**Background**

Makers of blue and green LEDs and laser diodes grow gallium nitride (GaN) in a reactor on a thin disc. They then pattern, etch, thin and dice the disc. They need a blank 2 inch wafer for this that fits the tools they already own. Each wafer is used once, so price matters a good deal, but a poor surface ruins the devices grown on it.

**Goals**

- The GaN grows as one crystal of known direction over the central 44 mm.
- The wafer is clear from 400 to 550 nm, without haze, so that layers can be inspected through the back.
- Growth face: roughness Ra 0.5 nm at most.
- As delivered: bow 15 µm at most, thickness variation 8 µm at most.
- After 5 µm of GaN is grown at 1,050 °C and cooled: bow 120 µm at most.
- The edge sheds no chips when slid into a cassette.
- Volume: 200,000 a year.

**Constraints**

- Diameter: 50.8 ± 0.1 mm, the 2 inch standard.
- Reactor pocket: 51.3 mm across when cold, 51.5 mm at 1,100 °C. The wafer must stay loose in it.
- Cassette: slots 1.5 mm wide at 4.76 mm pitch, with facing slot bottoms 51.8 mm apart.
- Aligner: a straight stop that takes a single flat 15 to 17 mm long. The flat must lie within 0.5° of the M-plane of the grown GaN, along which laser facets are broken.
- Vacuum chuck: flat, 44.8 mm across, pulling with up to 1 bar.
- Exposure: hydrogen, ammonia and trimethylgallium up to 1,100 °C; chlorine and boron trichloride plasma at 0.01 mbar; hot sulphuric acid with peroxide.

The designer's answer:

**What the wafer has to survive**

The brief sets three load cases.

- **Growth.** The wafer lies in its pocket by its own weight at up to 1,100 °C, in hydrogen and ammonia.
- **Cooling.** The GaN shrinks less than the wafer and bends it. This is the largest mechanical load.
- **Handling.** A chuck pulls on the back with 1 bar, about 0.1 MPa, and supports it over 44.8 mm. The rim slides into slots, and the flat meets the aligner's stop.

**A crystal that GaN will follow**

1. **The material is single-crystal sapphire (Al2O3).**
   - Silicon is cheap, but it is opaque from 400 to 550 nm.
   - Silicon carbide and GaN itself match the film's lattice better, but their crystals cost far more, and the wafer is used only once.
   - Glass has no lattice to guide the film.
   - Sapphire is clear, melts at about 2,045 °C and withstands the reactor gases and the cleaning acids. Chlorine plasma etches it, which the user wants when patterning.
   - Its price is a lattice spacing that differs from GaN's by 16%. The user bridges that with a thin starter layer.

2. **The growth face is the C-plane (0001).** Its atoms form the hexagonal pattern that GaN needs to grow upright.

3. **The lattice is tilted 0.2° ± 0.1°.** On an exact C-plane the atomic terraces are wide, and islands start at random on them. The tilt turns the face into a regular stair. With steps of 0.22 nm, the terraces are 0.22 / tan 0.2° ≈ 63 nm wide. The tilt is set on the saw, so the two faces stay parallel and the thickness stays even.

**One flat that tells the direction**

4. **The flat is cut on sapphire's A-plane (11-20), within 0.3°.** GaN grows turned by 30° on C-plane sapphire, so its M-plane comes out parallel to sapphire's A-plane. A flat on sapphire's own M-plane would be 30° wrong for the laser facets. The offcut leans toward M, which runs along the flat.

5. **The flat is 16 mm long, ± 0.8 mm.** That is the middle of the aligner's range. On a radius of 25.4 mm it lies √(25.4² − 8²) = 24.11 mm from the centre. This leaves the 22 mm radius of the useful area whole, and the 22.4 mm radius of the chuck covered. The flat meets the rim at a blunt 162°, so there is no sharp corner to chip.

6. **There is no second flat or notch.** Either could mark the front face, but the aligner takes a single flat. The cost is that the outline looks the same from both sides. The front must be tracked by the way the wafer sits in its cassette.

**Thick enough to resist the film**

7. **The thickness is 0.43 mm ± 0.025 mm.** Bow after cooling settles it. I take a film stress of about 900 MPa and a plane stiffness of 600 GPa for sapphire:

   bow = 3 × 900 × 0.005 × 50.8² / (4 × 600,000 × 0.43²) ≈ 0.079 mm

   - The thinnest wafer allowed, 0.405 mm, gives about 0.089 mm.
   - At 0.28 mm, the usual thickness of a 2 inch silicon wafer, the bow would be about 0.185 mm, well over the limit.
   - At 0.65 mm it would be only 0.034 mm. But each slice would have to be sawn 0.22 mm thicker, and the user would have to grind the extra away before dicing.

8. **The stress is modest if the surface is sound.** Under the film, the thinnest wafer carries 4 × 900 × 0.005 / 0.405 ≈ 44 MPa in tension. Polished sapphire takes several hundred MPa, but a chip or a saw crack lowers that sharply. The edge and the surface damage therefore matter more than extra thickness.

**An edge that does not chip**

9. **Both faces have a 0.1 mm chamfer at 45°, round the rim and along the flat.** This removes the square corners where chips start, and leads the wafer into the slots. A land of 0.43 − 2 × 0.1 = 0.23 mm remains to meet the aligner's stop. Chamfers of 0.2 mm would leave 0.03 mm, close to a knife edge.

**Two faces polished alike**

10. **Both faces are polished to Ra 0.3 nm.** Polishing only the front is cheaper, but a matt back scatters light and spoils inspection through the wafer. It also leaves more strain on one side than on the other, which bows a thin disc. The rim and chamfers stay as ground, since nothing is viewed through them.

**Making it at 200,000 a year**

Sapphire this pure cannot be moulded or pressed into a single crystal, so the wafer is cut from a grown one. The crystal is bought. Wire sawing, double-sided lapping and polishing all handle many wafers at once, which suits the volume. They ask for plain, open, parallel faces and one convex outline, and apart from its chamfers the wafer has nothing else.

| Stage | Thickness left |
|---|---|
| Saw with diamond wire | 0.63 mm |
| Lap both sides, 0.07 mm each | 0.49 mm |
| Fine lap, 0.02 mm each | 0.45 mm |
| Polish, 0.01 mm each | 0.43 mm |

- Equal stock comes off both sides, so the strained skins left by the saw go evenly.
- The edge is ground at 0.49 mm, while 0.03 mm is still to come off each face. The chamfers are therefore cut 0.13 mm deep, to finish at 0.1 mm.
- An anneal at 1,400 °C, 300 °C above the hottest use, releases the remaining strain. It comes before fine lapping, so the final surfaces are made last.

**Order of work**

There is one piece and nothing to join.

1. Orient the crystal by X-ray, drill the core, and grind its outside and flat.
2. Set the offcut and slice.
3. Lap both faces.
4. Grind the rim, flat and chamfers to size.
5. Wash and anneal.
6. Fine lap and polish both faces, keeping track of the front.
7. Clean, inspect and load into the cassette.

**Check against the brief**

| Target | Verdict |
|---|---|
| One crystal of known direction over 44 mm | To be tested by X-ray and trial growth; the flat face covers the area |
| Clear, without haze | To be tested; sapphire is clear in this band and both faces are polished |
| Ra 0.5 nm | To be tested; the inspection limit is 0.3 nm |
| Bow 15 µm, thickness variation 8 µm | To be tested; the inspection limits are 10 µm and 5 µm |
| Bow 120 µm after growth | To be tested; estimated at 89 µm for the thinnest wafer, plus up to 10 µm as delivered |
| No chips from the edge | To be tested; chamfered all round |
| 50.8 ± 0.1 mm | Met: 50.8 mm, with the same tolerance |
| Loose in the pocket | Met by calculation: 0.20 mm a side cold for the largest wafer. At 1,100 °C it grows about 0.44 mm, to 51.34 mm, which leaves 0.08 mm a side |
| Cassette | Met: at least 0.9 mm spare across and 1.0 mm in the slot width |
| Single flat, 15 to 17 mm | Met: 15.2 to 16.8 mm |
| Flat within 0.5° | To be tested; the limit on the wafer is 0.3° |
| Chuck, 44.8 mm | Met: the flat part of the back reaches 24.0 mm from the centre at its nearest edge, against 22.4 mm. The chuck is flat and backs the wafer, so 1 bar only presses on it with 0.1 MPa, against a strength of several hundred |
| Gases, plasma and acids | To be tested; sapphire withstands the gases and acids, but the plasma removes some of it |
| 200,000 a year | To be tested; sawing, lapping, annealing and polishing suit batches, but edges are ground one wafer at a time |
| Price | Not costed; the crystal, the batch work and the edge grinding must be priced before release |

**Trade-offs I accept**

- The anneal ties up a furnace for hours and is affordable only in full racks.
- Orientation and remaining strain do not show in the shape, so they must be inspected on real wafers.
- A chipped wafer is scrap.

design.py (build123d, millimetres) builds the pieces and their assembly, and ends with product, the parts list, where each made piece names the folder of its shop programs. Its other words: bodies: what moves as one, the first standing still; order: each copy with the way it comes from, and how far; yearly: how many are made in a year; spec: the ratings, loads, sizes and flows of such a product.

FILE: design.py
"""2 inch C-plane sapphire wafer, polished on both faces."""
from math import sqrt

from build123d import *


DIAMETER = 50.8  # standard wafer 50.8, +-0.1: fits 2 inch pockets, chucks and cassettes
THICKNESS = 0.43  # +-0.025, standard for 2 inch sapphire (silicon is 0.28)
FLAT_LENGTH = 16  # standard orientation flat, +-0.8
CHAMFER = 0.1  # at 45 degrees on both faces, round the rim and along the flat
FLAT_TURN = 24

# How the crystal lies in the wafer. The offcut tilts the lattice, while the faces stay parallel.
FACE_PLANE = "C (0001)"  # the growth face
FLAT_PLANE = "A (11-20)"  # +-0.3 degrees
OFFCUT = 0.2  # degrees, +-0.1
OFFCUT_TOWARD = "M (1-100)"  # along the flat

RADIUS = DIAMETER / 2
FLAT_Y = sqrt(RADIUS**2 - (FLAT_LENGTH / 2) ** 2)  # from the centre to the flat


def make_wafer():
    """Back face on z = 0, front face (0001) up, flat toward +y."""
    with BuildPart() as wafer:
        with BuildSketch():
            Circle(RADIUS)
            with Locations((0, FLAT_Y)):
                Rectangle(DIAMETER, RADIUS, align=(Align.CENTER, Align.MIN), mode=Mode.SUBTRACT)
        extrude(amount=THICKNESS)
        chamfer(wafer.faces().filter_by(Plane.XY).edges(), CHAMFER)
    return wafer.part


if __name__ == "__main__":
    wafer = make_wafer()
    assembly = Compound(children=[
        Location((0, 0, 0), (0, 0, FLAT_TURN)) * wafer,  # Wafer-1
    ])

product = {
    "name": "2 inch C-plane sapphire wafer",
    "yearly": 200000,
    "pieces": {"Wafer": {"folder": "wafer", "material": "crystal sapphire", "finish": "clear"}},
    "bodies": {"wafer": ["Wafer-1"]},
    "order": [{"put": ["Wafer-1"]}],
    "spec": {
        "mates": [["Wafer-1", "wafer 50.8"]],
        "wafer": DIAMETER,
        "size": [DIAMETER, DIAMETER, THICKNESS],
        "grams": 3.44,
        "vacuum": ["Wafer-1"],  # it lies in the vacuum and is no wall of it
        "mbar": 0.01,  # the lowest, in plasma etching; layers grow at 100 to 1000
        "wetted": ["Wafer-1"],
        "meets": ["H2", "NH3", "trimethylgallium", "Cl2 plasma", "BCl3 plasma", "H2SO4", "H2O2"],  # the plasma etches it on purpose
        "range_c": [20, 1100],
    },
}
